**Hand-over after the visit: drive motor for workshop CNC routers**

The customer sells router kits and spare drives under its own brand and has them made under contract. It needs a NEMA 42 hybrid stepper motor that runs screws and belts without feedback. Volume is 10,000 a year. They resell through dealers, so they want it at 85 euros ex works.

**Performance**
- 1.8 degrees a step, two phases, four leads.
- 23 N m holding torque with both phases on.
- Up to 600 rpm for rapid travel, with 3.5 N m left there.
- No more than 1 N m of drag with the current off, since users turn the axes by hand.

**Their driver:** isolated 80 V DC, chopper type, 6.5 A in each phase.

**What it bolts to**
- 110 mm square flange; pilot 55.5 mm across and 1.5 mm high; four 8.5 mm holes on an 88.9 mm square.
- M8 socket screws go in from behind the flange, without washers.
- Shaft 19 mm, 55.4 mm beyond the flange face, with an open keyway for a 6 x 6 key up to 32 mm long.

**Room and mass**
- At most 185 mm behind the flange face, and 10.5 kg, because the gantry carries it.
- Nothing outside the 110 mm square except the lead outlet.
- The back sits against a cover, so the leads leave sideways near the rear, with 150 mm free and a keyed four-way plug of 3.96 mm pitch.

**Loads**
- Belt pull of 300 N at the middle of the shaft end; pulley up to 2 kg.
- Fitters push and pull pulleys by hand: 200 N along the shaft must not make anything rub.

**Surroundings**
- Dry workshop, air up to 40 C.
- Axes stand still at full current for long spells. The bracket is an aluminium plate, 300 x 300 x 10 mm. The winding must stay within class B, 130 C.

# The design

**What 23 N m asks of a 110 mm square**

The frame fixes the diameter, so torque has to come from length and from a strong field. I take a 64 mm bore and 114 mm of active rotor iron. With 104 mm I would expect 23 N m cold but 22 hot, 1 N m short. The longer iron gives about 22 x 114 / 104 = 24 N m hot, as long as the magnets keep up the field in its teeth. At 23 N m the mean shear at the gap is 23 / (2π x 0.032² x 0.114) = 31 kPa. That is a lot for a stepper, and it calls for neodymium magnets and an air gap of only 0.1 mm. Most of the mechanical design serves that gap.

The step fixes the teeth. Two phases make four steps per rotor tooth, so 200 steps need 50 teeth.

**The stack is the frame**

A tubular housing would be the usual way to close the motor. Inside 110 mm, a 4 mm wall would cut the yoke from 6.5 mm to 2.5 mm with the same slots. Each side of the yoke carries half the flux of an 11 mm pole, so it needs about 5.5 mm. The housing loses, and its cost goes with it. The painted stack is the outside of the motor, clamped between two bells.

The corners are recessed for the customer's M8 heads. A 13 mm head clears the stack by 0.8 mm.

**Two magnet sets, not one or three**

A set is two toothed cores with an axially magnetised ring between them. The ring's face, π/4 x (60² - 27²) = 2,250 mm², feeds 50 x 1.5 x 28.5 = 2,140 mm² of tooth face in each 28.5 mm core. One magnet between two 57 mm cores would have to feed twice that area from the same face. Two sets keep the ratio. A third would add 62 mm and make the body 237 mm long, against a limit of 185.

A 59 mm ring of N42SH, with a face of 2,160 mm², would suit 26 mm cores. In these it would leave the teeth short of field and lose much of what the length gains. The 60 mm ring has 2,250 / 2,160 = 1.04 times that face, and N48SH has 1.36 / 1.28 = 1.06 times the remanence. The flux is then 1.04 x 1.06 = 1.10 times as great, and so is the iron.

The order is north core, magnet, two south cores, magnet, north core. South cores must sit half a tooth pitch round from north ones. The keying tab in each lamination is 1.8 degrees off a tooth, so turning a core over gives the 3.6 degrees and one stamping shape serves all four.

**Teeth, turns and speed**

The stator has eight poles of six teeth. Their pitch is 7 degrees against the rotor's 7.2, so the teeth of a pole do not all line up at once. This lowers the drag with the current off, at some cost in holding torque.

At 600 rpm the current alternates at 10 x 50 = 500 Hz, and each millihenry adds 3.1 ohm. Inductance grows with the square of the turns, so I use few turns of thick wire: 38 per pole, of 1.1 mm copper. A coil takes 12.2 m, or 0.0172 x 12.2 / 0.95 = 0.22 ohm. Four in series give 0.88 ohm, and both phases lose 2 x 6.5² x 0.88 = 74 W cold.

**Getting the heat out at standstill**

Hot copper raises the loss to about 106 W. I estimate that the body sheds 1.7 W/K on the customer's plate, which puts the case at 40 + 106 / 1.7 = 102 C. From winding to iron I estimate 4.1 W/K, another 26 K. The winding then averages about 128 C. Its hottest turns usually lie some 10 K higher, near 138 C, so there is no margin: class B is missed by estimate.

That is why no moulded bobbin surrounds the pole. The wire lies on a 0.25 mm polyester liner against the pole's flanks. Glass-filled nylon insulators cover only the stack's ends, and their tongues hold the liner at the yoke and shoes, clear of the wire. The first layer must be wound tight and varnished.

**Holding a 0.1 mm gap**

Each bell has a 63.96 mm spigot in the 64 mm bore, so it can sit at most 0.02 mm off centre. The bore of the bearing seat runs through that spigot.

The belt pull acts 41.2 mm ahead of the front bearing's centre, and the bearings are 147.6 mm apart. The front one takes 300 x (147.6 + 41.2) / 147.6 = 384 N and the rear one 84 N. With the weight of pulley and rotor, about 425 N reach the front one. A 6304 is rated near 15.9 kN, so the 19 mm shaft sets the bearing size, not the load. I use the same bearing at both ends.

Inside the rotor the shaft is 26 mm thick. The pull bends it by 12,360 x 147.6² / (15.6 x 193,000 x 22,400) = 0.0040 mm, leaving the cores' stiffness out. When hot, the gap isn't yet shown to hold. At 102 C the aluminium seat outgrows the bearing by about 0.00001 x 82 x 52 = 0.04 mm, so the rotor can sink another 0.02 mm. Play, tolerances and the magnets' side pull must still be added up before release; if they use up the gap, the seats need steel sleeves. In the 19 mm end, the cold motor's 25 N m gives about 34 MPa over the 15.5 mm circle that the keyway leaves. The belt adds 8 MPa of bending there. Even tripled for the keyway's corners, the shear is about 100 MPa, against a shear yield near 140 for stainless 303, which does not short the magnets as carbon steel would.

**Pushes along the shaft**

The front bearing locates the rotor. A lip of the bell takes a pull. A 2 mm circlip in a 2.15 mm groove takes a push. The rear bearing slides, and a wave washer behind it presses the rotor forward with 100 N, or 80 to 120 N over the tolerances. A harder push moves the rotor 0.15 mm, and the rear spigot is 2 mm away. Screw drives need their own thrust bearing, since this small shift would show there.

**Bells and screws**

Turning a front bell from bar would start with 0.9 kg of aluminium, while both bells together weigh about 0.5 kg. At 10,000 a year, die-casting in A380 pays for its tools. Only the fitting faces are turned, and the casting carries machining stock there, with draft elsewhere.

Four M5 screws enter from the front and thread into the rear bell. At 2.5 N m each pulls 2.5 / (0.2 x 0.005) = 2,500 N. Friction at the joints then holds about 10,000 x 0.15 x 0.05 = 75 N m, three times the motor's torque. The heads lie 1 mm under the mounting face, in pockets open to the flange's edge.

**Laminations for the price**

Both sheets are 0.5 mm electrical steel, interlocked in the die. The rotor sheet is the disc that the stator's bore leaves, and grinding opens the gap. A motor takes 266 stator sheets and 228 rotor sheets, so the discs suffice.

**Leads that leave sideways**

A 1 mm ring board on the rear insulator joins the coils into two phases. Loose splices would need sleeves and room behind the end turns. Right-angle terminals let the leads lie along the board and leave through a rubber grommet in the rear bell's side. A cable tie behind the grommet keeps a pull off the solder. The back stays flat.

Bearings, magnets, circlip, wave washer, shim, screws with their spring washers, terminals, tie, plug and warning labels are bought.

**Building it around a live rotor**

1. Line the stack, fit the insulators, wind the coils, stake and solder the board, thread the grommet on the leads and tie them, varnish, and grind the bore.
2. Press and bond the cores and magnets on the shaft, grind the rotor, magnetise it, and press on the rear bearing.
3. Fit the front bearing and circlip in the front bell, then press in the shaft.
4. Slide the stator over the rotor in a fixture that holds both shaft ends, because the magnets would pull it aside.
5. Add the rear bell, with shim and wave washer in its pocket, tighten the screws crosswise, stick on the warning labels, and crimp on the plug.

Opening the motor in the field needs the same fixture, so service means exchange.

**Check against the brief**

- Flange, pilot, shaft and keyway: met; 110 mm with 8.5 mm holes on 88.9, 55.5 x 1.5, 19 x 55.4, and 35 mm of straight keyway for the 32 mm key. M8 heads: met, without washers.
- 1.8 degrees, two phases, four leads: met.
- Holding torque 23 N m: to be tested; estimate 23 x 114 / 104 = 25 cold and 22 x 114 / 104 = 24 hot.
- 3.5 N m at 600 rpm: to be tested; estimate 4.
- Drag up to 1 N m: to be tested; estimate 0.7.
- Length: met, 175 of 185 mm. Within the square: met; only the lead outlet stands out, by 2 mm.
- Mass: about 10.0 kg by estimate; to be weighed.
- Belt pull with a 2 kg pulley: met for the front bearing, 425 N against 15.9 kN; open for the gap. 200 N along the shaft: met, with the 0.15 mm shift against 1.1 mm of room at the worst.
- 130 C: missed by estimate, 128 C on average and about 138 C at the hottest; to be tested by resistance on the first motors. The loss must fall by a tenth, through thicker wire or, if the buyer agrees, less current at rest. On a poorer bracket the driver must halve the current at rest, and no thermal switch guards against a mistake. Whether to add one, with two more leads, is still to be asked.
- Hot case: 102 C burns a hand, and users turn the axes by hand. Two yellow hot-surface labels warn them, on the rear bell's side opposite the leads and on one beside it. The bell's draft keeps them within the square. A label stops no burn, so this stays open until the buyer answers on a guard.
- Side exit, 150 mm of lead and plug: met, about 185 mm.
- 80 V isolated supply: met; the plug bears 250 V, and 7 A against 6.5. There is no earth lead, so a driver fed straight from the mains is forbidden.
- 85 euros: not costed; parts and labour must be priced before tools are ordered. The missing housing, the rotor sheets from the bore's discs, the cast bells and the shared bearing serve it.

design.py (build123d, millimetres) builds the pieces and their assembly, and ends with product, the parts list, where each made piece names the folder of its shop programs. Its other words: bodies: what moves as one, the first standing still; joins: how the copies of a body hold; joints: a tree, each at 0 in the pose drawn; flexible: thin and springy; cables: drawn only; order: each copy with the way it comes from, and how far; show: about six seconds of the product at work; stands: false if it is held, hung or bolted down; mounted: what a wall, door or bench holds; set: formed after fitting; in_place: wound, tied or threaded where it sits; carries: the load of its use; yearly: how many are made in a year; spec: the ratings, loads, sizes and flows of such a product; drives: what moves each axis; tools: tool points with their payload. Part 1 of 2:

FILE: design.py
"""NEMA 42 two-phase hybrid stepper motor: 110 mm frame, 175 mm body, 1.8 degrees a step."""
import math

from build123d import *


# Every piece is built about the motor's axis, z, with the shaft's tip toward +z.

# Frame
FRAME = 110
HALF = FRAME / 2
FRONT_L = 22  # front bell, with its flange
STACK_L = 133  # stacked to this length within 0.25, whatever the count of sheets, and gauged under the tie screws' load
REAR_L = 20
RECESS_EDGE = 35.5  # where a corner recess meets the side, from the middle
RECESS_CORNER = 38  # its inner corner, which clears an M8 socket head, bare or on a small ISO 7092 washer
RECESS_R = 7
EDGE_R = 4
FLUTE_AT = 21  # two shallow flutes run along each side of the stack
FLUTE_R = 7
FLUTE_DEEP = 0.3

# NEMA 42 mounting face
FLANGE_T = 11
FLANGE_CORNER = 3.5
FLANGE_CORNER_R = 2
MOUNT_SQUARE = 88.9
MOUNT_D = 8.5
PILOT_D = 55.5
PILOT_H = 1.5
RELIEF_D = 60.5  # groove round the pilot's foot
RELIEF_W = 2
RELIEF_DEEP = 0.5
PILOT_UNDERCUT_W = 0.5  # takes the tool's radius from the foot, so that a sharp-edged bore seats on the flange
PILOT_UNDERCUT_DEEP = 0.2

# Tie screws: M5 with JIS B 1111 pan heads, on DIN 127 spring washers; 2.5 N m gives each 2.5 kN
TIE_AT = (49.5, -32)
TIE_D = 5
TIE_PITCH = 0.8
TIE_L = 160
TIE_THREAD = 25
TIE_HOLE = 5.5
TIE_HEAD_D = 9
TIE_HEAD_H = 3.3
LOCK_OD = 9.2
LOCK_ID = 5.1
LOCK_T = 1.2
POCKET_W = 13
POCKET_DEEP = 5.5  # the heads lie 1 under the mounting face, and 0.65 with the worst casting and washer
TAP_DEEP = 12

# Bearings, 6304 ZZ
BEARING_ID = 20
BEARING_OD = 52
BEARING_W = 15
BEARING_RING_D = 29  # over the inner ring
BEARING_SHIELD_D = 44.5
BEARING_CHAMFER = 0.8
RACE_FROM = 4.5
RACE_DEEP = 1.5
SHIELD_SEAT = 1.6
SHIELD_NOTCHES = 10
BEARING_SUNK = 6  # the front one, behind the flange face
LIP_D = 47
SEAT_D = BEARING_OD + 0.015  # 52 H7

# The front bearing locates the rotor, between the bell's lip and a DIN 472 circlip 52 x 2
CLIP_T = 2
CLIP_B = 4.7  # opposite its gap
CLIP_LUG = 6.7
CLIP_HOLE = 2.5
CLIP_GAP = 7.6
CLIP_GROOVE_D = 55
CLIP_GROOVE_W = 2.15  # a push on the shaft moves the rotor 0.15, onto the circlip

# The rear bearing slides. A wave washer preloads it, on a DIN 988 shim that spares the aluminium
WAVE_OD = 51.6
WAVE_ID = 43.5
WAVE_T = 0.6
WAVES = 3
WAVE_H = 2.4  # fitted, 100 N; 4.8 when free, 42 N/mm. Stack, bells and shaft stray by 0.45 at most: 80 to 120 N, and never within 1.2 of flat
SHIM_OD = 51.8
SHIM_ID = 42
SHIM_T = 0.5

# Stator lamination
SHEET = 0.5
STATOR_SHEETS = round(STACK_L / SHEET)
BORE_D = 64
POLES = 8
POLE_TEETH = 6
POLE_TOOTH_PITCH = 7  # degrees, against the rotor's 7.2: less detent torque
POLE_W = 11
NECK_AT = 37  # a pole's neck runs from here to the yoke
YOKE_AT = 48.5
SHOE_T = 3  # at the shoe's tips
SLOT_R = 1
TOOTH_W = 1.5  # at the air gap, 3/8 of the pitch
TOOTH_H = 1.6
TOOTH_FLANK = 15  # degrees
DIMPLE_D = 3  # half-sheared interlocks
DIMPLE_H = 0.25
STATOR_DIMPLE_AT = (48.5, 30)

# Rotor
AIR_GAP = 0.1  # the rotor is the slug of the stator's bore, and grinding takes half the gap off each
ROTOR_D = BORE_D - 2 * AIR_GAP
ROTOR_TEETH = 50
STEP = 360 / ROTOR_TEETH / 4  # 1.8 degrees
CORE_SHEETS = 57
CORE_L = CORE_SHEETS * SHEET  # stacked to length
CORE_BORE = 26
ROTOR_DIMPLE_AT = 21
TAB_W = 4  # keys each lamination to the shaft
TAB_H = 1.5
MAGNET_OD = 60  # just inside the roots of the rotor's teeth
MAGNET_ID = 27  # clears the knurl's crests
MAGNET_T = 5
ROTOR_L = 4 * CORE_L + 2 * MAGNET_T  # the cores are matched to give this within 0.5, glue lines included
ROTOR_CLEAR = 1  # to the front spigot; the rear one is 2 away, and 1.1 at the worst

# Shaft
SHAFT_D = 19
SHAFT_OUT = 55.4
SHAFT_CHAMFER = 0.8
KEYWAY_W = 6  # for a DIN 6885 key 6 x 6
KEYWAY_DEEP = 3.5
KEYWAY_L = 38
KEYWAY_ANGLE = -70
CENTRE_D = 2  # centre holes, DIN 332 A
CENTRE_MOUTH = 4.25
CENTRE_DEEP = 4.5
JOURNAL_D = BEARING_ID + 0.01  # 20 k5
COLLAR_D = 29
CORE_SEAT_D = CORE_BORE - 0.02  # turned to a slip fit, then knurled
KNURL_D = CORE_BORE + 0.04  # over the crests, which alone bite: about 13 kN presses a core on
GROOVE_W = TAB_W + 0.1
GROOVE_DEEP = TAB_H + 0.3
UNDERCUT_W = 2  # grinding reliefs
UNDERCUT_DEEP = 0.3

# Inside of the bells
HOLLOW_AT = 52  # half the width of the room for the coil ends, at the rim
TIE_BOSS = 5  # from a screw to the room
EAR_CORE_AT = (50.7, 38.8)  # lightens the heavy side of each ear from behind
EAR_CORE_D = 4
EAR_ROOT_R = 0.6  # stays clear of an M8 head
CAST_R = 1.5
FRONT_WALL = 4
REAR_WALL = 3
SPIGOT_D = BORE_D - 0.04  # centres each bell in the stator's bore
FRONT_SPIGOT_H = 4  # holds the circlip's groove
REAR_SPIGOT_H = 2
SPIGOT_FOOT = 0.4  # below the rim
LEAD_IN = 0.5
EDGE_BREAK = 0.3
STOCK = 0.5  # cast on where a face is machined
DRAFT_OUT = 1
DRAFT_IN = 2

# Winding
LINER_T = 0.25
LINER_OUT = 1.8  # beyond each end of the stack, for the creepage from wire to iron
LINER_L = STACK_L + 2 * LINER_OUT
LINER_LEG = 5  # along the back of each shoe
SLEEVE_T = 1.1  # the insulators' sleeves reach into each slot, inside its liner
SLEEVE_L = 5
SLEEVE_LEG = (1.5, 4)  # from and to, along the back of each shoe
SLEEVE_YOKE = 9  # along the yoke they start this far from a pole's middle
SLEEVE_PLAY = 0.05
WIRE_D = 1.1
WIRE_OD = 1.14  # over its enamel
WIRE_PITCH = 1.18
COIL_ROWS = 8
COIL_LAYERS = 6  # leaves the needle 5.5 between two coils
BRIDGE_T = 3  # the insulator's saddle over a pole's end
BRIDGE_R = 1.2  # inside the first turn, over saddle and liner
WALL_LIFT = 2  # the insulator's walls stand on the saddles' pads, over the liners' ends
PAD_TAPER = 8  # degrees; leads a pad in between two liners
INSULATOR_H = 10.6
INSULATOR_DRAFT = 0.6
OUTER_WALL_T = 2
SHOE_WALL_T = 1.5
SHOE_WALL_W = 24
SHOE_FOOT = (3.5, 20)  # under that wall; it carries the sleeves' ends
CHANNEL_W = WIRE_OD - 0.08  # between two ribs, which pinch a coil's end
CHANNEL_DEEP = 1.1
CHANNEL_RIB = 1.2
POST_AT = 51.3
POST_D = 3.4
PEG_D = 2
PEG_PROUD = 3.3  # of the board, as moulded
STAKE_D = 3.2  # a peg's head, hot-staked over the board
STAKE_H = 1.2

# Connection board, leads and grommet
BOARD_T = 1
BOARD_AT = 50
BOARD_ID = 67
BOARD_CORNER_R = 3
PEG_HOLE = 2.2
WIRE_HOLE = 1.5
LEAD_D = 2  # AWG 18, 125 C
LEAD_HOLE = 1.5
LEAD_PITCH = LEAD_D  # side by side
LEAD_SQUEEZE = 0.3  # in the grommet
LEAD_DEEP = 14  # behind the stack
TERMINAL_T = 0.4  # right-angle crimp terminals, in which the leads lie along the board
TERMINAL_L = 4.5
TERMINAL_PIN = 1.3
TAIL = 0.6  # of a pin or a coil's end, beyond the board
BOARD_LANES = (35.7, 39.5, 43.3)  # radii of the tracks
LEAD_PADS = {"A+": (BOARD_LANES[1], 23), "B+": (BOARD_LANES[2], 21), "A-": (BOARD_LANES[1], -23), "B-": (BOARD_LANES[2], -21)}  # radius, angle
NOTCH_W = 15
NOTCH_DEEP = 16.5
NOTCH_R = 3
GROMMET_LAP = 2.5
GROMMET_PROUD = 2
STRAP_W = 2.5  # cable tie
STRAP_T = 1
STRAP_HEAD = 4.5
PLUG_PITCH = 3.96  # VH series, four ways
PLUG_L = 13
PLUG_H = 7

# Hot-surface labels, on two sides of the rear bell
LABEL_L = 40
LABEL_W = 12
LABEL_T = 0.1
LABEL_AT = 12  # their middle, behind the stack; there the bell's draft keeps them within the frame

# Places along the axis, from the flange face
STACK_FRONT = -FRONT_L
STACK_REAR = STACK_FRONT - STACK_L
STACK_MIDDLE = STACK_FRONT - STACK_L / 2
ROTOR_FRONT = STACK_FRONT - FRONT_SPIGOT_H - ROTOR_CLEAR
FRONT_BEARING = -BEARING_SUNK - BEARING_W
REAR_SEAT_DEEP = REAR_L - REAR_WALL - STOCK
REAR_BEARING = STACK_REAR - REAR_SEAT_DEEP + SHIM_T + WAVE_H
BOARD_REAR = STACK_REAR - INSULATOR_H - BOARD_T

ON_BASE = (Align.CENTER, Align.CENTER, Align.MIN)


def turned(point, angle):
    """A point of the cross-section, turned about the axis."""
    c, s = math.cos(math.radians(angle)), math.sin(math.radians(angle))
    return (point[0] * c - point[1] * s, point[0] * s + point[1] * c, *point[2:])


def polar(radius, angle):
    return turned((radius, 0), angle)


def all_round(points, count):
    return [turned(p, k * 360 / count) for k in range(count) for p in points]


TIES = all_round([TIE_AT], 4)
STATOR_DIMPLES = all_round([STATOR_DIMPLE_AT], 4)
ROTOR_DIMPLES = all_round([polar(ROTOR_DIMPLE_AT, 45)], 4)
POSTS = all_round([polar(POST_AT, 180 / POLES)], POLES)
BODY_CORNERS = all_round([(HALF, RECESS_EDGE, EDGE_R), (RECESS_CORNER, RECESS_CORNER, RECESS_R), (RECESS_EDGE, HALF, EDGE_R)], 4)
HOLLOW_CORNERS = all_round([(TIE_AT[0] - TIE_BOSS, -RECESS_EDGE + 1.5, 2.5), (TIE_AT[0] - TIE_BOSS, TIE_AT[1] + TIE_BOSS, 4), (HOLLOW_AT, TIE_AT[1] + TIE_BOSS, 2.5),
                            (HOLLOW_AT, RECESS_EDGE - 2.5, 2.5), (RECESS_CORNER + 1, RECESS_CORNER - 3, 6), (RECESS_CORNER - 3.5, RECESS_CORNER + 1.5, 6)], 4)
FLANGE_CORNERS = all_round([(HALF, HALF - FLANGE_CORNER, FLANGE_CORNER_R), (HALF - FLANGE_CORNER, HALF, FLANGE_CORNER_R)], 4)


def rounded_path(corners, closed=False):
    """Straights and arcs through corners (x, y, z, radius)."""
    points = [Vector(c[:3]) for c in corners]
    bends = []
    for k in range(len(points)) if closed else range(1, len(points) - 1):
        at, radius = points[k], corners[k][3]
        back, on = (points[k - 1] - at).normalized(), (points[(k + 1) % len(points)] - at).normalized()
        half = math.radians(back.get_angle(on)) / 2
        leg, rise = radius / math.tan(half), radius / math.sin(half) - radius
        bends.append((at + back * leg, at + (back + on).normalized() * rise, at + on * leg))
    edges, last = [], bends[-1][2] if closed else points[0]
    for start, middle, end in bends:
        if start != last:
            edges.append(Edge.make_line(last, start))
        if start != end:
            edges.append(Edge.make_three_point_arc(start, middle, end))
        last = end
    return Wire(edges if closed else [*edges, Edge.make_line(last, points[-1])])


def outline(corners):
    """A face from corners (x, y, radius)."""
    return Face(rounded_path([(x, y, 0, r) for x, y, r in corners], closed=True))


def octagon(half_width, radius=0):
    return outline(all_round([(half_width, half_width * math.tan(math.pi / POLES), radius)], POLES))


def half_section(points):
    """A face for revolving about the axis, from (diameter, z) or (diameter, z, radius)."""
    return Face(rounded_path([(d / 2, 0, z, sum(radius)) for d, z, *radius in points], closed=True))


def drafted(d, depth, angle=DRAFT_IN):
    """What a diameter becomes over that depth; a negative depth narrows it."""
    return d + 2 * depth * math.tan(math.radians(angle))


# ---------------------------------------------------------------- bells

BOSS_D = SPIGOT_D + 2 * STOCK
SEAT_CAST_D = SEAT_D - 1.2 * STOCK
LIP_CAST_D = LIP_D - 2 * STOCK
MOUNT_CAST_D = MOUNT_D - 1.2 * STOCK
TIE_CAST_D = TIE_HOLE - 1.2 * STOCK
TAP_CAST_D = 3.7


def coil_hollow(rim, floor, spigot):
    """The room for the coil ends, round the bearing boss, from the cast rim to the floor."""
    depth, way = abs(floor - rim), math.copysign(1, floor - rim)
    with BuildPart() as hollow:
        extrude(Pos(Z=rim) * outline(HOLLOW_CORNERS), amount=depth, dir=(0, 0, way), taper=DRAFT_IN)
        revolve(half_section([(0, rim), (drafted(BOSS_D, spigot), rim), (drafted(BOSS_D, depth + spigot), floor), (0, floor)]), Axis.Z, mode=Mode.SUBTRACT)
        fillet(hollow.edges().filter_by_position(Axis.Z, floor - 0.01, floor + 0.01), CAST_R)
    return hollow.part


def screw_pockets():
    """Four pockets for the screw heads, each open to an edge of the flange."""
    with BuildPart() as pockets:
        with BuildSketch(Plane.XY.offset(-POCKET_DEEP)):
            with PolarLocations(0, 4), Locations((TIE_AT[0] + POCKET_W / 2, TIE_AT[1])):
                SlotCenterToCenter(POCKET_W, POCKET_W - 0.5)
        extrude(amount=POCKET_DEEP + STOCK, taper=-3)
        fillet(pockets.edges().group_by(Axis.Z)[0], CAST_R / 2)
    return pockets.part


def pocket_pads():
    """The wall under and round each screw pocket."""
    with BuildPart() as pads:
        with BuildSketch():
            with Locations(*TIES):
                Circle(POCKET_W / 2 + REAR_WALL)
        extrude(amount=-POCKET_DEEP - REAR_WALL, taper=5)
        fillet(pads.edges().group_by(Axis.Z)[0], CAST_R)
    return pads.part


def front_hollow(rim):
    with BuildPart() as hollow:
        add(coil_hollow(rim, -FRONT_WALL, FRONT_SPIGOT_H))
        add(pocket_pads(), mode=Mode.SUBTRACT)
        fillet(hollow.edges(Select.NEW), CAST_R / 2)
    return hollow.part


def pilot_groove():
    inside = RELIEF_D - 2 * RELIEF_W
    with BuildPart() as groove:
        revolve(half_section([(inside - 0.2, STOCK), (inside + 0.2, -RELIEF_DEEP), (RELIEF_D - 2 * RELIEF_DEEP, -RELIEF_DEEP), (RELIEF_D + 2 * STOCK, STOCK)]), Axis.Z)
    return groove.part


def front_bell_outside():
    """The body stands on a plate, with a fillet at its root; the flange's outline trims both."""
    with BuildPart() as bell:
        extrude(Pos(Z=STOCK) * octagon(FRAME), amount=FLANGE_T + STOCK, dir=(0, 0, -1))
        extrude(Pos(Z=STOCK) * outline(BODY_CORNERS), amount=FRONT_L + 2 * STOCK, dir=(0, 0, -1), taper=DRAFT_OUT)
        fillet(bell.faces().filter_by(Axis.Z).sort_by(Axis.Z)[1].inner_wires()[0].edges(), EAR_ROOT_R)
        extrude(Pos(Z=STOCK) * outline(FLANGE_CORNERS), amount=FRONT_L + 2 * STOCK, dir=(0, 0, -1), taper=DRAFT_OUT, mode=Mode.INTERSECT)
    return bell.part


def front_bell_casting():
    rim, nose, split = STACK_FRONT - STOCK, PILOT_H + STOCK, -BEARING_SUNK - STOCK
    end = rim - FRONT_SPIGOT_H
    with BuildPart() as bell:
        add(front_bell_outside())
        revolve(half_section([(0, nose), (PILOT_D + STOCK, nose), (RELIEF_D - 2 * RELIEF_W - 0.2, STOCK), (0, STOCK)]), Axis.Z)
        revolve(half_section([(0, rim), (drafted(BOSS_D, FRONT_SPIGOT_H), rim), (BOSS_D, end), (0, end)]), Axis.Z)
        add(front_hollow(rim), mode=Mode.SUBTRACT)
        add([screw_pockets(), pilot_groove()], mode=Mode.SUBTRACT)
        # cored bore, mounting holes and screw holes
        revolve(half_section([(0, nose), (drafted(LIP_CAST_D, 3), nose), (drafted(LIP_CAST_D, split - nose + 3), split),
                              (drafted(SEAT_CAST_D, end - split, 1.5), split, 1), (SEAT_CAST_D, end), (0, end)]), Axis.Z, mode=Mode.SUBTRACT)
        with Locations((0, 0, -FLANGE_T)), GridLocations(MOUNT_SQUARE, MOUNT_SQUARE, 2, 2):
            Cone(MOUNT_CAST_D / 2, drafted(MOUNT_CAST_D, -FLANGE_T) / 2, FLANGE_T + STOCK, align=ON_BASE, mode=Mode.SUBTRACT)
        with Locations(*[(x, y, -FLANGE_T) for x, y in all_round([EAR_CORE_AT], 4)]):
            Cone(EAR_CORE_D / 2, drafted(EAR_CORE_D, FRONT_WALL - FLANGE_T, 4) / 2, FLANGE_T - FRONT_WALL, align=ON_BASE, mode=Mode.SUBTRACT)
        with Locations(*[(x, y, rim) for x, y in TIES]):
            Cone(TIE_CAST_D / 2, drafted(TIE_CAST_D, rim + POCKET_DEEP) / 2, -rim - POCKET_DEEP, align=ON_BASE, mode=Mode.SUBTRACT)
    return bell.part


def spigot_profile(rim, height, way):
    """(diameter, z) from the outside of the rim over the spigot to the mouth of the bearing seat; way is +1 or -1, toward the stack."""
    foot, end = rim - SPIGOT_FOOT * way, rim + height * way
    return [(1.5 * FRAME, rim), (BOSS_D + 6, rim), (BOSS_D + 6, foot), (SPIGOT_D, foot), (SPIGOT_D, end - LEAD_IN * way),
            (SPIGOT_D - 2 * LEAD_IN, end), (SEAT_D + 2 * LEAD_IN, end), (SEAT_D, end - LEAD_IN * way)]


PILOT_UNDERCUT_D = PILOT_D - 2 * PILOT_UNDERCUT_DEEP
PILOT_PROFILE = [(LIP_D, PILOT_H - EDGE_BREAK), (LIP_D + 2 * EDGE_BREAK, PILOT_H), (PILOT_D - 2 * EDGE_BREAK, PILOT_H), (PILOT_D, PILOT_H - EDGE_BREAK),
                 (PILOT_D, PILOT_UNDERCUT_W), (PILOT_UNDERCUT_D, PILOT_UNDERCUT_W), (PILOT_UNDERCUT_D, 0), (1.5 * FRAME, 0)]


def make_front_bell():
    """Origin: the middle of the flange face."""
    with BuildPart() as bell:
        add(front_bell_casting())
        # turned: rim, spigot, bearing seat, lip, pilot, flange face and the circlip's groove
        revolve(half_section([*spigot_profile(STACK_FRONT, FRONT_SPIGOT_H, -1), (SEAT_D, -BEARING_SUNK), (LIP_D, -BEARING_SUNK), *PILOT_PROFILE,
                              (1.5 * FRAME, 5), (0, 5), (0, STACK_FRONT - 10), (1.5 * FRAME, STACK_FRONT - 10)]), Axis.Z, mode=Mode.SUBTRACT)
        with Locations((0, 0, FRONT_BEARING - CLIP_GROOVE_W)):
            Cylinder(CLIP_GROOVE_D / 2, CLIP_GROOVE_W, align=ON_BASE, mode=Mode.SUBTRACT)
        with GridLocations(MOUNT_SQUARE, MOUNT_SQUARE, 2, 2):
            CounterSinkHole(MOUNT_D / 2, MOUNT_D / 2 + EDGE_BREAK, counter_sink_angle=90)
        with Locations(*TIES):
            Hole(TIE_HOLE / 2)
    return bell.part


def notch_outline(x, width, depth, radius):
    """A U across the +x wall, open toward the stack."""
    corners = [(width / 2, 0, 0), (-width / 2, 0, 0), (-width / 2, -depth, radius), (width / 2, -depth, radius)]
    return Plane.YZ.offset(x) * outline(corners)


def lead_notch():
    """The notch for the grommet, with 3 degrees of draft on its flanks."""
    mouth, floor = drafted(NOTCH_W, NOTCH_DEEP / 2, 3) / 2, drafted(NOTCH_W, -NOTCH_DEEP / 2, 3) / 2
    with BuildPart() as notch:
        corners = [(mouth, STOCK, 0), (-mouth, STOCK, 0), (-floor, -NOTCH_DEEP, NOTCH_R), (floor, -NOTCH_DEEP, NOTCH_R)]
        extrude(Plane.YZ.offset(YOKE_AT) * outline(corners), amount=10, dir=(1, 0, 0))
    return notch.part


def rear_bell_outside():
    with BuildPart() as bell:
        extrude(Pos(Z=STOCK) * outline(BODY_CORNERS), amount=REAR_L + STOCK, dir=(0, 0, -1), taper=DRAFT_OUT)
        fillet(bell.edges().group_by(Axis.Z)[0], 1)
    return bell.part


def rear_bell_casting():
    end, floor = STOCK + REAR_SPIGOT_H, REAR_WALL - REAR_L
    with BuildPart() as bell:
        add(rear_bell_outside())
        revolve(half_section([(0, STOCK), (drafted(BOSS_D, REAR_SPIGOT_H), STOCK), (BOSS_D, end), (0, end)]), Axis.Z)
        add(coil_hollow(STOCK, floor, REAR_SPIGOT_H), mode=Mode.SUBTRACT)
        add(lead_notch(), mode=Mode.SUBTRACT)
        # cored bearing pocket with a ledge for the shim and the wave washer; the holes to be tapped are cored through
        ledge = STOCK - REAR_SEAT_DEEP
        revolve(half_section([(0, end), (SEAT_CAST_D, end), (drafted(SEAT_CAST_D, ledge - end, 1.5), ledge, 1), (WAVE_ID - 1, ledge),
                              (WAVE_ID - 4, floor), (0, floor)]), Axis.Z, mode=Mode.SUBTRACT)
        with Locations(*[(x, y, -REAR_L) for x, y in TIES]):
            Cone(drafted(TAP_CAST_D, -REAR_L, 1.5) / 2, TAP_CAST_D / 2, REAR_L + STOCK, align=ON_BASE, mode=Mode.SUBTRACT)
    return bell.part


def make_rear_bell():
    """Origin: the middle of the rim that bears on the stack. The back is plain but for the four screw holes."""
    core = TIE_D - TIE_PITCH
    with BuildPart() as bell:
        add(rear_bell_casting())
        # turned: rim, spigot and bearing seat
        revolve(half_section([*spigot_profile(0, REAR_SPIGOT_H, 1), (SEAT_D, -REAR_SEAT_DEEP), (0, -REAR_SEAT_DEEP), (0, 5), (1.5 * FRAME, 5)]), Axis.Z, mode=Mode.SUBTRACT)
        tapped = half_section([(0, 0), (TIE_D + 2 * EDGE_BREAK, 0), (TIE_D, -EDGE_BREAK), (TIE_D, -TAP_DEEP), (core, -TAP_DEEP), (core, -REAR_L), (0, -REAR_L)])
        for x, y in TIES:
            revolve(Pos(x, y) * tapped, Axis((x, y, 0), (0, 0, 1)), mode=Mode.SUBTRACT)
    return bell.part


# ---------------------------------------------------------------- laminations

def tooth_gap(radius, pitch, way):
    """The four corners of the gap between two teeth, on +x; way is +1 in the stator and -1 in the rotor."""
    edge = polar(radius, pitch / 2 - math.degrees(TOOTH_W / 2 / radius))
    root = (radius + way * TOOTH_H, edge[1] - TOOTH_H * math.tan(math.radians(TOOTH_FLANK)))
    return [(edge[0], -edge[1]), (root[0], -root[1]), root, edge]


SHOE_ANGLE = (POLE_TEETH - 1) / 2 * POLE_TOOTH_PITCH + math.degrees(TOOTH_W / BORE_D)
POLE_GAPS = [k * 360 / POLES + (n - (POLE_TEETH - 2) / 2) * POLE_TOOTH_PITCH for k in range(POLES) for n in range(POLE_TEETH - 1)]


def across_slot(points):
    """Points beside the pole on +x, then their mirror images beside the next pole."""
    return [*points, *(turned((p[0], -p[1], *p[2:]), 360 / POLES) for p in reversed(points))]


def slot_wall():
    """Corners (x, y, radius) of a coil slot, from one shoe's tip over the yoke to the next."""
    side = [(*polar(BORE_D / 2 + SHOE_T, SHOE_ANGLE), 0), (NECK_AT, POLE_W / 2, SLOT_R), (YOKE_AT, POLE_W / 2, SLOT_R)]
    wall = across_slot(side)
    return [*wall[:3], (YOKE_AT, YOKE_AT * math.tan(math.pi / POLES), 2 * SLOT_R), *wall[3:]]


def slot_corners():
    """A coil slot with its opening into the bore."""
    mouth = across_slot([(*polar(BORE_D / 2 - 1, SHOE_ANGLE), 0)])
    return [mouth[0], *slot_wall(), mouth[1]]


def flutes():
    return all_round([(HALF + FLUTE_R - FLUTE_DEEP, side * FLUTE_AT) for side in (-1, 1)], 4)


def gap_cutter(radius, pitch, way):
    """A tooth gap, carried on into the air."""
    gap = tooth_gap(radius, pitch, way)
    return outline([(x, y, 0) for x, y in [*gap, (radius - way, gap[3][1]), (radius - way, gap[0][1])]])


def stator_sheet():
    with BuildSketch() as sheet:
        add(outline(BODY_CORNERS))
        Circle(BORE_D / 2, mode=Mode.SUBTRACT)
        with PolarLocations(0, POLES):
            add(outline(slot_corners()), mode=Mode.SUBTRACT)
        with Locations(*[Rot(Z=angle) for angle in POLE_GAPS]):
            add(gap_cutter(BORE_D / 2, POLE_TOOTH_PITCH, 1), mode=Mode.SUBTRACT)
        with Locations(*flutes()):
            Circle(FLUTE_R, mode=Mode.SUBTRACT)
        with Locations(*TIES):
            Circle(TIE_HOLE / 2, mode=Mode.SUBTRACT)
    return sheet.sketch


def rotor_sheet():
    """A tooth stands one step from the tab, so that a core that is turned over lies half a tooth pitch on."""
    with BuildSketch() as sheet:
        Circle(ROTOR_D / 2)
        with PolarLocations(0, ROTOR_TEETH, start_angle=-STEP):
            add(gap_cutter(ROTOR_D / 2, 360 / ROTOR_TEETH, -1), mode=Mode.SUBTRACT)
        Circle(CORE_BORE / 2, mode=Mode.SUBTRACT)
        with Locations((CORE_BORE / 2, 0)):
            Rectangle(2 * TAB_H, TAB_W)
    return sheet.sketch


def lamination(sheet, dimples, pierced):
    """A lamination on z = 0. Its pegs lock into the pits of the next; the last of a stack is pierced there."""
    with BuildPart() as part:
        extrude(sheet, amount=SHEET)
        with Locations(*dimples):
            if not pierced:
                Cylinder(DIMPLE_D / 2, SHEET + DIMPLE_H, align=ON_BASE)
            Cylinder(DIMPLE_D / 2, SHEET if pierced else DIMPLE_H, align=ON_BASE, mode=Mode.SUBTRACT)
    return part.part


def make_stator_lamination():
    return lamination(stator_sheet(), STATOR_DIMPLES, False)


def make_stator_end_lamination():
    return lamination(stator_sheet(), STATOR_DIMPLES, True)


def make_rotor_lamination():
    return lamination(rotor_sheet(), ROTOR_DIMPLES, False)


def make_rotor_end_lamination():
    return lamination(rotor_sheet(), ROTOR_DIMPLES, True)


# ---------------------------------------------------------------- rotor

def make_magnet():
    with BuildPart() as magnet:
        Cylinder(MAGNET_OD / 2, MAGNET_T, align=ON_BASE)
        Hole(MAGNET_ID / 2)
        chamfer(magnet.edges().filter_by(GeomType.CIRCLE), 0.3)
    return magnet.part


REAR_SHOULDER = REAR_BEARING + BEARING_W
UNDERCUT_D = JOURNAL_D - 2 * UNDERCUT_DEEP
SHAFT_PROFILE = [
    (JOURNAL_D - 2 * SHAFT_CHAMFER, REAR_BEARING), (JOURNAL_D, REAR_BEARING + SHAFT_CHAMFER),
    (JOURNAL_D, REAR_SHOULDER - UNDERCUT_W), (UNDERCUT_D, REAR_SHOULDER - UNDERCUT_W), (UNDERCUT_D, REAR_SHOULDER),
    (KNURL_D - 2 * EDGE_BREAK, REAR_SHOULDER), (KNURL_D, REAR_SHOULDER + 3 * LEAD_IN), (KNURL_D, ROTOR_FRONT),
    (COLLAR_D, ROTOR_FRONT), (COLLAR_D, FRONT_BEARING),
    (UNDERCUT_D, FRONT_BEARING), (UNDERCUT_D, FRONT_BEARING + UNDERCUT_W), (JOURNAL_D, FRONT_BEARING + UNDERCUT_W),
    (JOURNAL_D, -LEAD_IN), (SHAFT_D, 0), (SHAFT_D, SHAFT_OUT - SHAFT_CHAMFER), (SHAFT_D - 2 * SHAFT_CHAMFER, SHAFT_OUT)]


def centre_hole(end, way):
    cone = (CENTRE_MOUTH - CENTRE_D) / 2 / math.tan(math.radians(30))
    return [(CENTRE_MOUTH, end), (CENTRE_D, end + way * cone), (CENTRE_D, end + way * CENTRE_DEEP), (0, end + way * (CENTRE_DEEP + 0.3 * CENTRE_D))]


def make_shaft():
    """Origin: in the plane of the flange face. Both keyways face +x."""
    with BuildPart() as shaft:
        revolve(half_section([*reversed(centre_hole(REAR_BEARING, 1)), *SHAFT_PROFILE, *centre_hole(SHAFT_OUT, -1)]), Axis.Z)
        with BuildSketch(Plane.YZ.offset(SHAFT_D / 2 - KEYWAY_DEEP)):
            with Locations((0, SHAFT_OUT)):
                SlotOverall(2 * KEYWAY_L, KEYWAY_W, rotation=90)
        with BuildSketch(Plane.YZ.offset(CORE_BORE / 2 - GROOVE_DEEP)):
            with Locations((0, (ROTOR_FRONT + REAR_SHOULDER) / 2)):
                SlotCenterToCenter(ROTOR_FRONT - REAR_SHOULDER, GROOVE_W, rotation=90)
        extrude(amount=COLLAR_D, mode=Mode.SUBTRACT)
    return shaft.part


def both_faces(points):
    """A bearing ring's section, from its points at the lower face."""
    return half_section([*points, *((d, BEARING_W - z) for d, z in reversed(points))])


def make_bearing_inner_ring():
    with BuildPart() as ring:
        revolve(both_faces([(BEARING_ID, BEARING_CHAMFER), (BEARING_ID + 2 * BEARING_CHAMFER, 0), (BEARING_RING_D, 0), (BEARING_RING_D, RACE_FROM),
                            (BEARING_RING_D - 2 * RACE_DEEP, RACE_FROM)]), Axis.Z)
    return ring.part


def make_bearing_outer_ring():
    inner = BEARING_RING_D + 0.06
    with BuildPart() as ring:
        revolve(both_faces([(inner - 2 * RACE_DEEP, RACE_FROM + 0.02), (inner, RACE_FROM + 0.02), (inner, SHIELD_SEAT), (BEARING_SHIELD_D, SHIELD_SEAT),
                            (BEARING_SHIELD_D, 0), (BEARING_OD - 2 * BEARING_CHAMFER, 0), (BEARING_OD, BEARING_CHAMFER)]), Axis.Z)
    return ring.part


def make_bearing_shield():
    """Its notched rim is crimped into the outer ring. Origin: the bearing's face."""
    inner, rim = BEARING_RING_D + 1.4, BEARING_SHIELD_D
    with BuildPart() as shield:
        revolve(half_section([(inner, SHIELD_SEAT), (inner, 0.4), (rim - 4.5, 0.4), (rim - 3.5, 1.2), (rim - 2.5, 1.2), (rim - 2.2, 0.3), (rim - 0.9, 0.3),
                              (rim - 0.6, 1.2), (rim, 1.2), (rim, SHIELD_SEAT), (rim - 4, SHIELD_SEAT), (rim - 5, 0.8), (inner + 0.8, 0.8), (inner + 0.8, SHIELD_SEAT)]), Axis.Z)
        with PolarLocations(rim / 2 - 0.8, SHIELD_NOTCHES):
            Box(1.2, 0.8, 2, mode=Mode.SUBTRACT)
    return shield.part


def make_wave_washer():
    wave = (WAVE_H - WAVE_T) / 2
    rims = [Edge.make_spline([(*polar(d / 2, a), wave + wave * math.cos(math.radians(WAVES * a))) for a in range(0, 360, 9)], periodic=True) for d in (WAVE_ID, WAVE_OD)]
    with BuildPart() as washer:
        extrude(Face.make_surface_from_curves(*rims), amount=WAVE_T, dir=(0, 0, 1))
    return washer.part


def make_shim():
    with BuildPart() as shim:
        Cylinder(SHIM_OD / 2, SHIM_T, align=ON_BASE)
        Hole(SHIM_ID / 2)
    return shim.part


def make_circlip():
    """As sprung into its groove, with the gap at -y."""
    outer = CLIP_GROOVE_D / 2
    reach, across = outer - CLIP_LUG + CLIP_HOLE, CLIP_GAP / 2 + CLIP_HOLE
    turn = math.asin(across / reach)
    with BuildPart() as clip:
        with BuildSketch() as flat:
            Circle(outer + CLIP_B)
            with Locations((0, -0.2 * CLIP_B)):
                Circle(outer - 0.8 * CLIP_B, mode=Mode.SUBTRACT)  # the ring thins toward its lugs
            with Locations(Rot(Z=math.degrees(turn))), Locations((-CLIP_GAP / 4, -outer)):
                Rectangle(2 * CLIP_HOLE + CLIP_GAP / 2, 2 * CLIP_LUG)
            mirror(about=Plane.YZ)
            Circle(outer, mode=Mode.INTERSECT)
            Rectangle(CLIP_GAP, 2 * outer, align=(Align.CENTER, Align.MAX), mode=Mode.SUBTRACT)
            fillet(flat.vertices(), 0.2 * CLIP_B)
            with Locations(*[(side * across, -reach * math.cos(turn)) for side in (-1, 1)]):
                Circle(CLIP_HOLE / 2, mode=Mode.SUBTRACT)
        extrude(amount=CLIP_T)
    return clip.part


# ---------------------------------------------------------------- winding

SLEEVE_FROM = LINER_T + SLEEVE_PLAY  # from the iron
SLEEVE_TO = SLEEVE_FROM + SLEEVE_T
WALL_AT = YOKE_AT - SLEEVE_TO  # the insulator's walls flank the winding
SHOE_WALL_AT = WALL_AT - COIL_ROWS * WIRE_PITCH
BRIDGE_W = POLE_W + 2 * LINER_T  # the wire lies on the liners, and gives its heat to the pole's flanks
SADDLE_W = POLE_W - 2 * SLEEVE_PLAY


def slot_lining(inset, leg):
    """Corners (x, y, radius) of a line that follows a slot's wall at that distance, and ends after a leg along the back of each shoe."""
    tip, neck = (Vector(corner[:2]) for corner in slot_wall()[:2])
    back = (tip - neck).normalized()
    end = neck + back * leg + Vector(back.Y, -back.X) * inset
    flank, yoke, radius = POLE_W / 2 + inset, YOKE_AT - inset, max(SLOT_R - inset, 0)
    wall = across_slot([(end.X, end.Y, 0), (NECK_AT + inset * back.Y / (1 - back.X), flank, radius), (yoke, flank, radius)])
    return [*wall[:3], (yoke, yoke * math.tan(math.pi / POLES), 2 * SLOT_R - inset), *wall[3:]]


LINER_CORNERS = slot_lining(0, LINER_LEG)


def make_slot_liner():
    """Its outer face lies on the slot's wall, and the insulators' sleeves hold both its ends."""
    with BuildPart() as liner:
        with BuildSketch():
            with BuildLine():
                add(rounded_path([(x, y, 0, r) for x, y, r in LINER_CORNERS]))
                offset(amount=LINER_T, side=Side.LEFT)
            make_face()
        extrude(amount=LINER_L)
    return liner.part


def sleeve_lines(inset):
    """Three lines at that distance from a slot's wall: along one shoe, round the yoke's corner, and along the other shoe."""
    near, far = (slot_lining(inset, leg) for leg in SLEEVE_LEG)
    start, end = across_slot([(YOKE_AT - inset, SLEEVE_YOKE, 0)])
    return [far[0], near[0]], [start, far[3], end], [near[-1], far[-1]]


def insulator_sleeve():
    """Three tongues hold one liner to the yoke and the shoes, and leave the poles' flanks to the wire. A chamfer leads each into the liner."""
    with BuildPart() as sleeve:
        for outside, inside in zip(sleeve_lines(SLEEVE_FROM), sleeve_lines(SLEEVE_TO)):
            rim = rounded_path([(x, y, WALL_LIFT - SLEEVE_L, r) for x, y, r in outside])
            extrude(Pos(Z=WALL_LIFT) * outline([*outside, *reversed(inside)]), amount=SLEEVE_L, dir=(0, 0, -1), taper=0.5)
            chamfer(sleeve.edges().filter_by(lambda edge: rim.distance_to(edge @ 0.5) < SLEEVE_T / 4), EDGE_BREAK)
    return sleeve.part


WALL_BASE = Plane.XY.offset(WALL_LIFT)
WALL_H = INSULATOR_H - WALL_LIFT


def make_end_insulator():
    """Origin: on the stack's end face. Eight saddles stand on the poles, between the liners' ends, and carry the outer wall and the inner ones. Eight sleeves locate it."""
    with BuildPart() as insulator:
        extrude(WALL_BASE * octagon(WALL_AT + OUTER_WALL_T, 3), amount=WALL_H, taper=INSULATOR_DRAFT)
        extrude(WALL_BASE * octagon(WALL_AT, 2 * SLOT_R - SLEEVE_TO), amount=WALL_H, taper=-INSULATOR_DRAFT, mode=Mode.SUBTRACT)
        with BuildSketch(WALL_BASE):
            with PolarLocations(SHOE_WALL_AT - SHOE_WALL_T / 2, POLES):
                Rectangle(SHOE_WALL_T, SHOE_WALL_W)
        extrude(amount=WALL_H, taper=INSULATOR_DRAFT)
        with BuildSketch(WALL_BASE):
            with PolarLocations(SHOE_WALL_AT - 0.5, POLES):
                Rectangle(*SHOE_FOOT, align=(Align.MAX, Align.CENTER))
        extrude(amount=SHOE_WALL_T)
        with BuildSketch(WALL_BASE):
            with PolarLocations(WALL_AT + OUTER_WALL_T, POLES):
                Rectangle(OUTER_WALL_T + WALL_AT - SHOE_WALL_AT + SHOE_WALL_T, SADDLE_W, align=(Align.MAX, Align.CENTER))
        extrude(amount=-WALL_LIFT, taper=PAD_TAPER)
        crown = BRIDGE_T - WALL_LIFT
        saddle = outline([(-SADDLE_W / 2, WALL_LIFT, 0), (SADDLE_W / 2, WALL_LIFT, 0), (SADDLE_W / 2, BRIDGE_T, crown), (-SADDLE_W / 2, BRIDGE_T, crown)])
        for k in range(POLES):
            extrude(Rot(Z=k * 360 / POLES) * (Plane.YZ.offset(SHOE_WALL_AT - 0.5) * saddle), amount=WALL_AT - SHOE_WALL_AT + 1)
        sleeve = insulator_sleeve()
        with PolarLocations(0, POLES):
            add(sleeve)
    return insulator.part


def terminal_frame():
    """The end insulator, with eight posts for the board and a channel for each coil end. The winder draws the wire into it, and it holds the end under its hole in the board."""
    ribs = [(WALL_AT - CHANNEL_DEEP, -y + side * (CHANNEL_W + CHANNEL_RIB) / 2) for _, y in (COIL_STARTS[0], COIL_ENDS[0]) for side in (-1, 1)]
    with BuildPart() as frame:
        add(make_end_insulator())
        with BuildSketch(WALL_BASE):
            with PolarLocations(0, POLES), Locations(*ribs):
                Rectangle(CHANNEL_DEEP + OUTER_WALL_T / 2, CHANNEL_RIB, align=(Align.MIN, Align.CENTER))
        extrude(amount=WALL_H, taper=INSULATOR_DRAFT)
        with Locations(WALL_BASE), Locations(*POSTS):
            Cone(POST_D / 2, drafted(POST_D, -WALL_H, INSULATOR_DRAFT) / 2, WALL_H, align=ON_BASE)
            Cylinder(PEG_D / 2, WALL_H + BOARD_T, align=ON_BASE)
    return frame.part


PEG_TOPS = [(x, y, INSULATOR_H + BOARD_T) for x, y in POSTS]


def terminal_insulator_moulding():
    """Its pointed pegs stand higher than the coil ends, and guide the board onto them."""
    with BuildPart() as moulding:
        add(terminal_frame())
        with Locations(*PEG_TOPS):
            Cone(PEG_D / 2, drafted(PEG_D, -PEG_PROUD, INSULATOR_DRAFT) / 2, PEG_PROUD, align=ON_BASE)
        chamfer(moulding.edges().group_by(Axis.Z)[-1], LEAD_IN)
    return moulding.part


def make_terminal_insulator():
    """The rear insulator, with its pegs staked over the board. Origin: on the stack's end face."""
    with BuildPart() as insulator:
        add(terminal_frame())
        with Locations(*PEG_TOPS):
            Cylinder(STAKE_D / 2, STAKE_H, align=ON_BASE)
        fillet(insulator.edges().group_by(Axis.Z)[-1], STAKE_H / 4)
    return insulator.part


WIRE_END = -STACK_L / 2 - INSULATOR_H - BOARD_T - TAIL  # stripped, soldered and clipped


def coil_turns():
    """Each turn round the pole on +x: its row, the next row, half its width, half its length, and its corners' radius."""
    turns = []
    for layer in range(COIL_LAYERS):
        build = (layer + 0.5) * WIRE_PITCH
        first = 0 if layer in (0, COIL_LAYERS - 1) else 1  # the row at the yoke is kept for the two ends
        rows = [WALL_AT - (row + 0.5) * WIRE_PITCH for row in range(first, COIL_ROWS)][::-1 if layer % 2 else 1]
        turns += [(here, there, BRIDGE_W / 2 + build, STACK_L / 2 + BRIDGE_T + build, BRIDGE_R + build) for here, there in zip(rows, rows[1:])]
    return turns


def coil_path():
    """The wire steps a row on in the two front corners, which lean and are eased into the straights; at the rear it steps a layer out."""
    corners, rear, ease = [], WIRE_END, 0.1
    for here, there, side, end, radius in coil_turns():
        step, reach = (there - here) / 4, radius + ease
        lean = math.atan2(abs(step), reach)
        eased = ease / math.tan(lean / 2)
        leaning = (math.hypot(step, reach) - ease) / math.tan(math.acos(math.sin(lean) ** 2) / 2)
        corners += [(here, side, rear, radius),
                    (here, side, end - reach, eased), (here + step, side, end, leaning), (here + 2 * step, side - reach, end, eased),
                    (there - 2 * step, reach - side, end, eased), (there - step, -side, end, leaning), (there, -side, end - reach, eased),
                    (there, -side, -end, radius)]
        rear = -end
    return rounded_path([*corners[:-1], (there, -side, WIRE_END, 0)])


FIRST_TURN, *_, LAST_TURN = coil_turns()
COIL_STARTS = all_round([(FIRST_TURN[0], FIRST_TURN[2])], POLES)
COIL_ENDS = all_round([(LAST_TURN[1], -LAST_TURN[2])], POLES)


def make_coil():
    """38 turns of enamelled wire, 0.2 ohm. Origin: the middle of the stack."""
    with BuildPart() as coil:
        with BuildSketch(Plane((*COIL_STARTS[0], WIRE_END))):
            Circle(WIRE_OD / 2)
        sweep(path=coil_path(), clean=False)
    return coil.part


def make_connection_board():
    """Joins the eight coils into two phases. Its underside faces the rear."""
    with BuildPart() as board:
        with BuildSketch():
            add(octagon(BOARD_AT, BOARD_CORNER_R))
            Circle(BOARD_ID / 2, mode=Mode.SUBTRACT)
        extrude(amount=BOARD_T)
        with Locations(*POSTS):
            Hole(PEG_HOLE / 2)
        with Locations(*COIL_STARTS, *COIL_ENDS):
            Hole(WIRE_HOLE / 2)
        with Locations(*[polar(*pad) for pad in LEAD_PADS.values()]):
            Hole(LEAD_HOLE / 2)
    return board.part


def make_lead_terminal():
    """Origin: at its hole, on the board's rear face. The pin points to +z and the barrel to +x."""
    behind, barrel = BOARD_REAR - STACK_REAR + LEAD_DEEP, LEAD_D + 2 * TERMINAL_T
    with BuildPart() as terminal:
        with BuildSketch(Plane.YZ):
            Rectangle(TERMINAL_PIN, BOARD_T + TAIL, align=(Align.CENTER, Align.MIN))
            Rectangle(LEAD_D, behind, align=(Align.CENTER, Align.MAX))
        extrude(amount=TERMINAL_T / 2, both=True)
        with BuildSketch(Plane.YZ):
            with Locations((0, -behind)):
                Circle(barrel / 2)
                Circle(LEAD_D / 2, mode=Mode.SUBTRACT)
        extrude(amount=TERMINAL_L)
    return terminal.part


LEAD_LANES = {"A+": 0.5 * LEAD_PITCH, "B+": 1.5 * LEAD_PITCH, "A-": -0.5 * LEAD_PITCH, "B-": -1.5 * LEAD_PITCH}
LEADS_W = len(LEAD_LANES) * LEAD_PITCH
GROMMET_INSIDE = BOARD_AT + 0.4
STRAP_AT = GROMMET_INSIDE - STRAP_HEAD / 2


def lead_slot():
    with BuildSketch(Plane.YZ.offset(GROMMET_INSIDE)) as slot:
        with Locations((0, -LEAD_DEEP)):
            SlotOverall(LEADS_W - LEAD_SQUEEZE, LEAD_D - LEAD_SQUEEZE)
    return slot.sketch


def grommet_body():
    with BuildPart() as grommet:
        add(lead_notch())
        with Locations((GROMMET_INSIDE, 0, 0)):
            Box(HALF - GROMMET_INSIDE, FRAME, FRAME, align=(Align.MIN, Align.CENTER, Align.MAX), mode=Mode.INTERSECT)
        # lips outside and inside the wall
        lip = HALF - 0.3
        extrude(notch_outline(lip, NOTCH_W + 2 * GROMMET_LAP, NOTCH_DEEP + GROMMET_LAP, NOTCH_R + GROMMET_LAP), amount=HALF + GROMMET_PROUD - lip, dir=(1, 0, 0))
        extrude(notch_outline(GROMMET_INSIDE, NOTCH_W + 2 * GROMMET_LAP, LEAD_DEEP + 1, 1), amount=HOLLOW_AT - 0.2 - GROMMET_INSIDE, dir=(1, 0, 0))
    return grommet.part


def make_grommet():
    """Origin: as the rear bell's. It grips the leads, slides into the notch, and the stack shuts it in."""
    with BuildPart() as grommet:
        add(grommet_body())
        extrude(lead_slot(), amount=HALF + GROMMET_PROUD - GROMMET_INSIDE, mode=Mode.SUBTRACT)
    return grommet.part


def make_cable_tie():
    """Drawn tight round the four leads. Its head bears on the grommet and keeps a pull off the solder. Origin: the middle of the leads."""
    with BuildPart() as tie:
        with BuildSketch(Plane.YZ):
            SlotOverall(LEADS_W + 2 * STRAP_T, LEAD_D + 2 * STRAP_T)
            SlotOverall(LEADS_W, LEAD_D, mode=Mode.SUBTRACT)
        extrude(amount=STRAP_W / 2, both=True)
        with Locations((0, -LEADS_W / 2 - STRAP_T / 4, 0)):
            Box(STRAP_HEAD, 3.6, STRAP_HEAD, align=(Align.CENTER, Align.MAX, Align.CENTER))
    return tie.part


def make_plug():
    """A four-way latching plug. It lies on z = 0, and the leads enter at x = 0."""
    with BuildPart() as plug:
        Box(PLUG_L, 4 * PLUG_PITCH, PLUG_H, align=(Align.MIN, Align.CENTER, Align.MIN))
        with BuildSketch(Plane.XZ):
            Polygon((2, PLUG_H + 2), (2, PLUG_H + 1), (6, PLUG_H + 1), (6, PLUG_H), (8, PLUG_H), (8, PLUG_H + 1), (PLUG_L, PLUG_H + 1),
                    (PLUG_L, PLUG_H + 0.4), (PLUG_L + 2, PLUG_H + 1.2), (PLUG_L + 2, PLUG_H + 2), align=None)
        extrude(amount=PLUG_PITCH, both=True)
        with Locations((0, 0, PLUG_H / 2)), GridLocations(0, PLUG_PITCH, 1, 4):
            Box(2, 3, 4, mode=Mode.SUBTRACT)
        with Locations((PLUG_L, 0, PLUG_H / 2)), GridLocations(0, PLUG_PITCH, 1, 4):
            Box(12, 1.6, 1.6, mode=Mode.SUBTRACT)
    return plug.part


def make_warning_label():
    """Origin: the middle of its sticky face."""
    with BuildPart() as label:
        Box(LABEL_L, LABEL_W, LABEL_T, align=ON_BASE)
    return label.part


# ---------------------------------------------------------------- screws

def make_tie_screw():
    with BuildPart() as screw:
        with BuildSketch(Plane.XZ):
            with BuildLine():
                Polyline((2.4, TIE_HEAD_H), (0, TIE_HEAD_H), (0, -TIE_L), (TIE_D / 2 - 0.6, -TIE_L), (TIE_D / 2, 0.6 - TIE_L), (TIE_D / 2, 0), (TIE_HEAD_D / 2, 0), (TIE_HEAD_D / 2, 1.7))
                RadiusArc((TIE_HEAD_D / 2, 1.7), (2.4, TIE_HEAD_H), -2.6)
            make_face()
        revolve(axis=Axis.Z)
        for plane in (Plane.XZ, Plane.YZ):  # cross recess
            with BuildSketch(plane):
                Polygon((-2.5, TIE_HEAD_H), (-0.8, 1), (0.8, 1), (2.5, TIE_HEAD_H), align=None)
            extrude(amount=0.55, both=True, mode=Mode.SUBTRACT)
    return screw.part


def make_spring_washer():
    with BuildPart() as washer:
        Cylinder(LOCK_OD / 2, LOCK_T, align=ON_BASE)
        Hole(LOCK_ID / 2)
        with Locations(Location((LOCK_OD / 2, 0, LOCK_T / 2), (30, 0, 0))):
            Box(LOCK_OD / 2, 0.3, 4 * LOCK_T, mode=Mode.SUBTRACT)
    return washer.part

# ---------------------------------------------------------------- assembly

MOTOR = Location(Plane((0, 0, HALF), x_dir=(0, 1, 0), z_dir=(1, 0, 0)))  # it lies on its side, the shaft toward +x
ROTOR = MOTOR * Rot(Z=KEYWAY_ANGLE)
OVER = Rot(X=180)
PLUG_AT = (-80, 120, 0)

# From the shaft's collar rearward: north core, magnet, two south cores, magnet, north core.
MAGNETS_AT = [ROTOR_FRONT - CORE_L - MAGNET_T, ROTOR_FRONT - ROTOR_L + CORE_L]
CORES = [ROTOR * Pos(Z=ROTOR_FRONT - CORE_L), ROTOR * Pos(Z=MAGNETS_AT[0]) * OVER, ROTOR * Pos(Z=MAGNETS_AT[0] - CORE_L) * OVER, ROTOR * Pos(Z=ROTOR_FRONT - ROTOR_L)]
TERMINALS = [Pos(*polar(radius, angle), BOARD_REAR) * Rot(Z=-math.copysign(90, angle)) for radius, angle in LEAD_PADS.values()]
LABELS = [Rot(Z=angle) * Pos(0, drafted(FRAME, -STOCK - LABEL_AT, DRAFT_OUT) / 2, STACK_REAR - LABEL_AT) * Rot(X=-90 - DRAFT_OUT) for angle in (0, 90)]

if __name__ == "__main__":
    stator_lamination, rotor_lamination, rotor_end_lamination = make_stator_lamination(), make_rotor_lamination(), make_rotor_end_lamination()
    liner, coil, terminal, magnet = make_slot_liner(), make_coil(), make_lead_terminal(), make_magnet()
    inner_ring, outer_ring, shield = make_bearing_inner_ring(), make_bearing_outer_ring(), make_bearing_shield()
    screw, washer, label = make_tie_screw(), make_spring_washer(), make_warning_label()
    assembly = Compound(children=[
        MOTOR * make_front_bell(),  # Front bell-1
        MOTOR * Pos(Z=STACK_REAR) * make_rear_bell(),  # Rear bell-1
        *[MOTOR * Pos(Z=STACK_REAR + k * SHEET) * stator_lamination for k in range(STATOR_SHEETS - 1)],  # Stator lamination
        MOTOR * Pos(Z=STACK_FRONT - SHEET) * make_stator_end_lamination(),  # Stator end lamination-1
        *[MOTOR * Pos(Z=STACK_MIDDLE - LINER_L / 2) * Rot(Z=k * 360 / POLES) * liner for k in range(POLES)],  # Slot liner
        MOTOR * Pos(Z=STACK_FRONT) * make_end_insulator(),  # End insulator-1
        MOTOR * Pos(Z=STACK_REAR) * OVER * make_terminal_insulator(),  # Terminal insulator-1
        *[MOTOR * Pos(Z=STACK_MIDDLE) * Rot(Z=k * 360 / POLES) * coil for k in range(POLES)],  # Coil
        MOTOR * Pos(Z=BOARD_REAR) * make_connection_board(),  # Connection board-1
        *[MOTOR * place * terminal for place in TERMINALS],  # Lead terminal
        MOTOR * Pos(Z=STACK_REAR) * make_grommet(),  # Grommet-1
        MOTOR * Pos(STRAP_AT, 0, STACK_REAR - LEAD_DEEP) * make_cable_tie(),  # Cable tie-1
        Pos(PLUG_AT) * make_plug(),  # Plug-1
        *[MOTOR * place * label for place in LABELS],  # Warning label
        ROTOR * make_shaft(),  # Shaft-1
        *[core * Pos(Z=k * SHEET) * rotor_lamination for core in CORES for k in range(CORE_SHEETS - 1)],  # Rotor lamination
        *[core * Pos(Z=CORE_L - SHEET) * rotor_end_lamination for core in CORES],  # Rotor end lamination
        *[ROTOR * Pos(Z=z) * magnet for z in MAGNETS_AT],  # Magnet
        *[MOTOR * Pos(Z=z) * inner_ring for z in (FRONT_BEARING, REAR_BEARING)],  # Bearing inner ring
        *[MOTOR * Pos(Z=z) * outer_ring for z in (FRONT_BEARING, REAR_BEARING)],  # Bearing outer ring
        *[MOTOR * Pos(Z=z) * face * shield for z in (FRONT_BEARING, REAR_BEARING) for face in (Pos(), Pos(Z=BEARING_W) * OVER)],  # Bearing shield
        MOTOR * Pos(Z=FRONT_BEARING - CLIP_T) * make_circlip(),  # Circlip-1
        MOTOR * Pos(Z=REAR_BEARING - WAVE_H) * make_wave_washer(),  # Wave washer-1
        MOTOR * Pos(Z=STACK_REAR - REAR_SEAT_DEEP) * make_shim(),  # Shim-1
        *[MOTOR * Pos(x, y, -POCKET_DEEP) * washer for x, y in TIES],  # Spring washer
        *[MOTOR * Pos(x, y, LOCK_T - POCKET_DEEP) * screw for x, y in TIES],  # Tie screw
    ])


def copies(piece, last, first=1):
    return [f"{piece}-{n}" for n in range(first, last + 1)]


def stacked(name, sheets, way):
    """Each lamination is pushed onto the one before, in the die."""
    return {"group": name, "steps": [{"put": sheets[:1]}, *({"put": [sheet], "from": way, "travel": 2} for sheet in sheets[1:])]}


def placed(x, y, z):
    """A point of the motor's own frame, in the product's."""
    return [round(z, 2), round(x, 2), round(y + HALF, 2)]


def lead(phase, way, colour):
    """From its terminal, in one flat bend of R6.5 or more to the tie, and through the grommet to its way of the plug."""
    lane, behind = LEAD_LANES[phase], STACK_REAR - LEAD_DEEP
    (x, y), side = polar(*LEAD_PADS[phase]), math.copysign(1, lane)
    radius = min(STRAP_AT - STRAP_W / 2 - x, abs(y - lane) - TERMINAL_L)
    bend = [(polar(radius, angle), polar(1, angle)) for angle in (0, 45, 90)]
    across = (way - 2.5) * PLUG_PITCH
    return {"d": LEAD_D, "finish": f"{colour} plastic", "through": [
        ["stator", placed(x, y - side * TERMINAL_T, behind), [0, 0, -side]],
        *(["stator", placed(x + radius - u, lane + side * (radius - v), behind), [0, round(sin, 2), round(-side * cos, 2)]] for (u, v), (cos, sin) in bend),
        ["stator", placed(HALF + GROMMET_PROUD + 4, lane, behind), [0, 1, 0]],
        ["stator", [behind - lane, 115 + lane, 28 + 0.7 * lane], [0.1, 0.7, -0.7]],
        ["stator", [-140, 150 + 1.5 * lane, 4], [1, 0, 0]],
        ["stator", [PLUG_AT[0] - 10, PLUG_AT[1] + across, PLUG_H / 2], [1, 0, 0]],
        ["stator", [PLUG_AT[0] + 1, PLUG_AT[1] + across, PLUG_H / 2], [1, 0, 0]]]}


FRONT, REAR = [1, 0, 0], [-1, 0, 0]
STACK = [*copies("Stator lamination", STATOR_SHEETS - 1), "Stator end lamination-1"]
CORE_STACKS = [[*copies("Rotor lamination", n * (CORE_SHEETS - 1), (n - 1) * (CORE_SHEETS - 1) + 1), f"Rotor end lamination-{n}"] for n in range(1, 5)]
ROTOR_SHEETS = [sheet for core in CORE_STACKS for sheet in core]
BEARING = "deep groove ball bearing 6304 ZZ, 20 x 52 x 15"
LAMINATION = "electrical steel M400-50A"

product = {
    "name": "NEMA 42 hybrid stepper motor",
    "yearly": 10000,
    "pieces": {
        "Front bell": {"folder": "front_bell", "material": "aluminium A380", "finish": "aluminium"},
        "Rear bell": {"folder": "rear_bell", "material": "aluminium A380", "finish": "aluminium",
                      "threads": [{"male": False, "d": TIE_D, "pitch": TIE_PITCH, "from": [x, y, 0], "to": [x, y, -TAP_DEEP]} for x, y in TIES]},
        "Stator lamination": {"folder": "stator_lamination", "material": LAMINATION, "finish": "black paint", "inside": "steel"},
        "Stator end lamination": {"folder": "stator_end_lamination", "material": LAMINATION, "finish": "black paint", "inside": "steel"},
        "Slot liner": {"folder": "slot_liner", "material": "PET", "finish": "white plastic", "flexible": True},
        "End insulator": {"folder": "end_insulator", "material": "PA6-GF30 V0", "finish": "white plastic"},
        "Terminal insulator": {"folder": "terminal_insulator", "material": "PA6-GF30 V0", "finish": "white plastic", "set": True},
        "Coil": {"folder": "coil", "material": "copper", "finish": "copper", "flexible": True},
        "Connection board": {"folder": "connection_board", "material": "FR4", "finish": "green plastic"},
        "Lead terminal": {"bought": "right-angle board-in crimp terminal, AWG 18, 10 A", "material": "brass C260", "finish": "tin", "grams": 0.14},
        "Grommet": {"folder": "grommet", "material": "rubber EPDM", "finish": "black rubber"},
        "Cable tie": {"bought": "cable tie 100 x 2.5, heat-stabilised to 125 C, 80 N", "material": "PA6", "finish": "black plastic", "grams": 0.1},
        "Plug": {"bought": "keyed latching plug, VH 3.96, 4 ways, 7 A 250 V", "material": "PA6", "finish": "white plastic", "grams": 2},
        "Warning label": {"bought": f"hot-surface warning label, polyester, {LABEL_L} x {LABEL_W} x {LABEL_T}, self-adhesive, 150 C", "material": "PET", "finish": "yellow plastic", "grams": 0.07},
        "Shaft": {"folder": "shaft", "material": "stainless steel 303", "finish": "stainless steel"},
        "Rotor lamination": {"folder": "rotor_lamination", "material": LAMINATION, "finish": "steel"},
        "Rotor end lamination": {"folder": "rotor_end_lamination", "material": LAMINATION, "finish": "steel"},
        "Magnet": {"bought": f"ring magnet {MAGNET_OD} x {MAGNET_ID} x {MAGNET_T}, axial, neodymium N48SH, 150 C", "material": "neodymium magnet", "finish": "nickel", "grams": 84},
        "Bearing inner ring": {"bought": BEARING, "material": "bearing steel 100Cr6", "finish": "steel", "grams": 38},
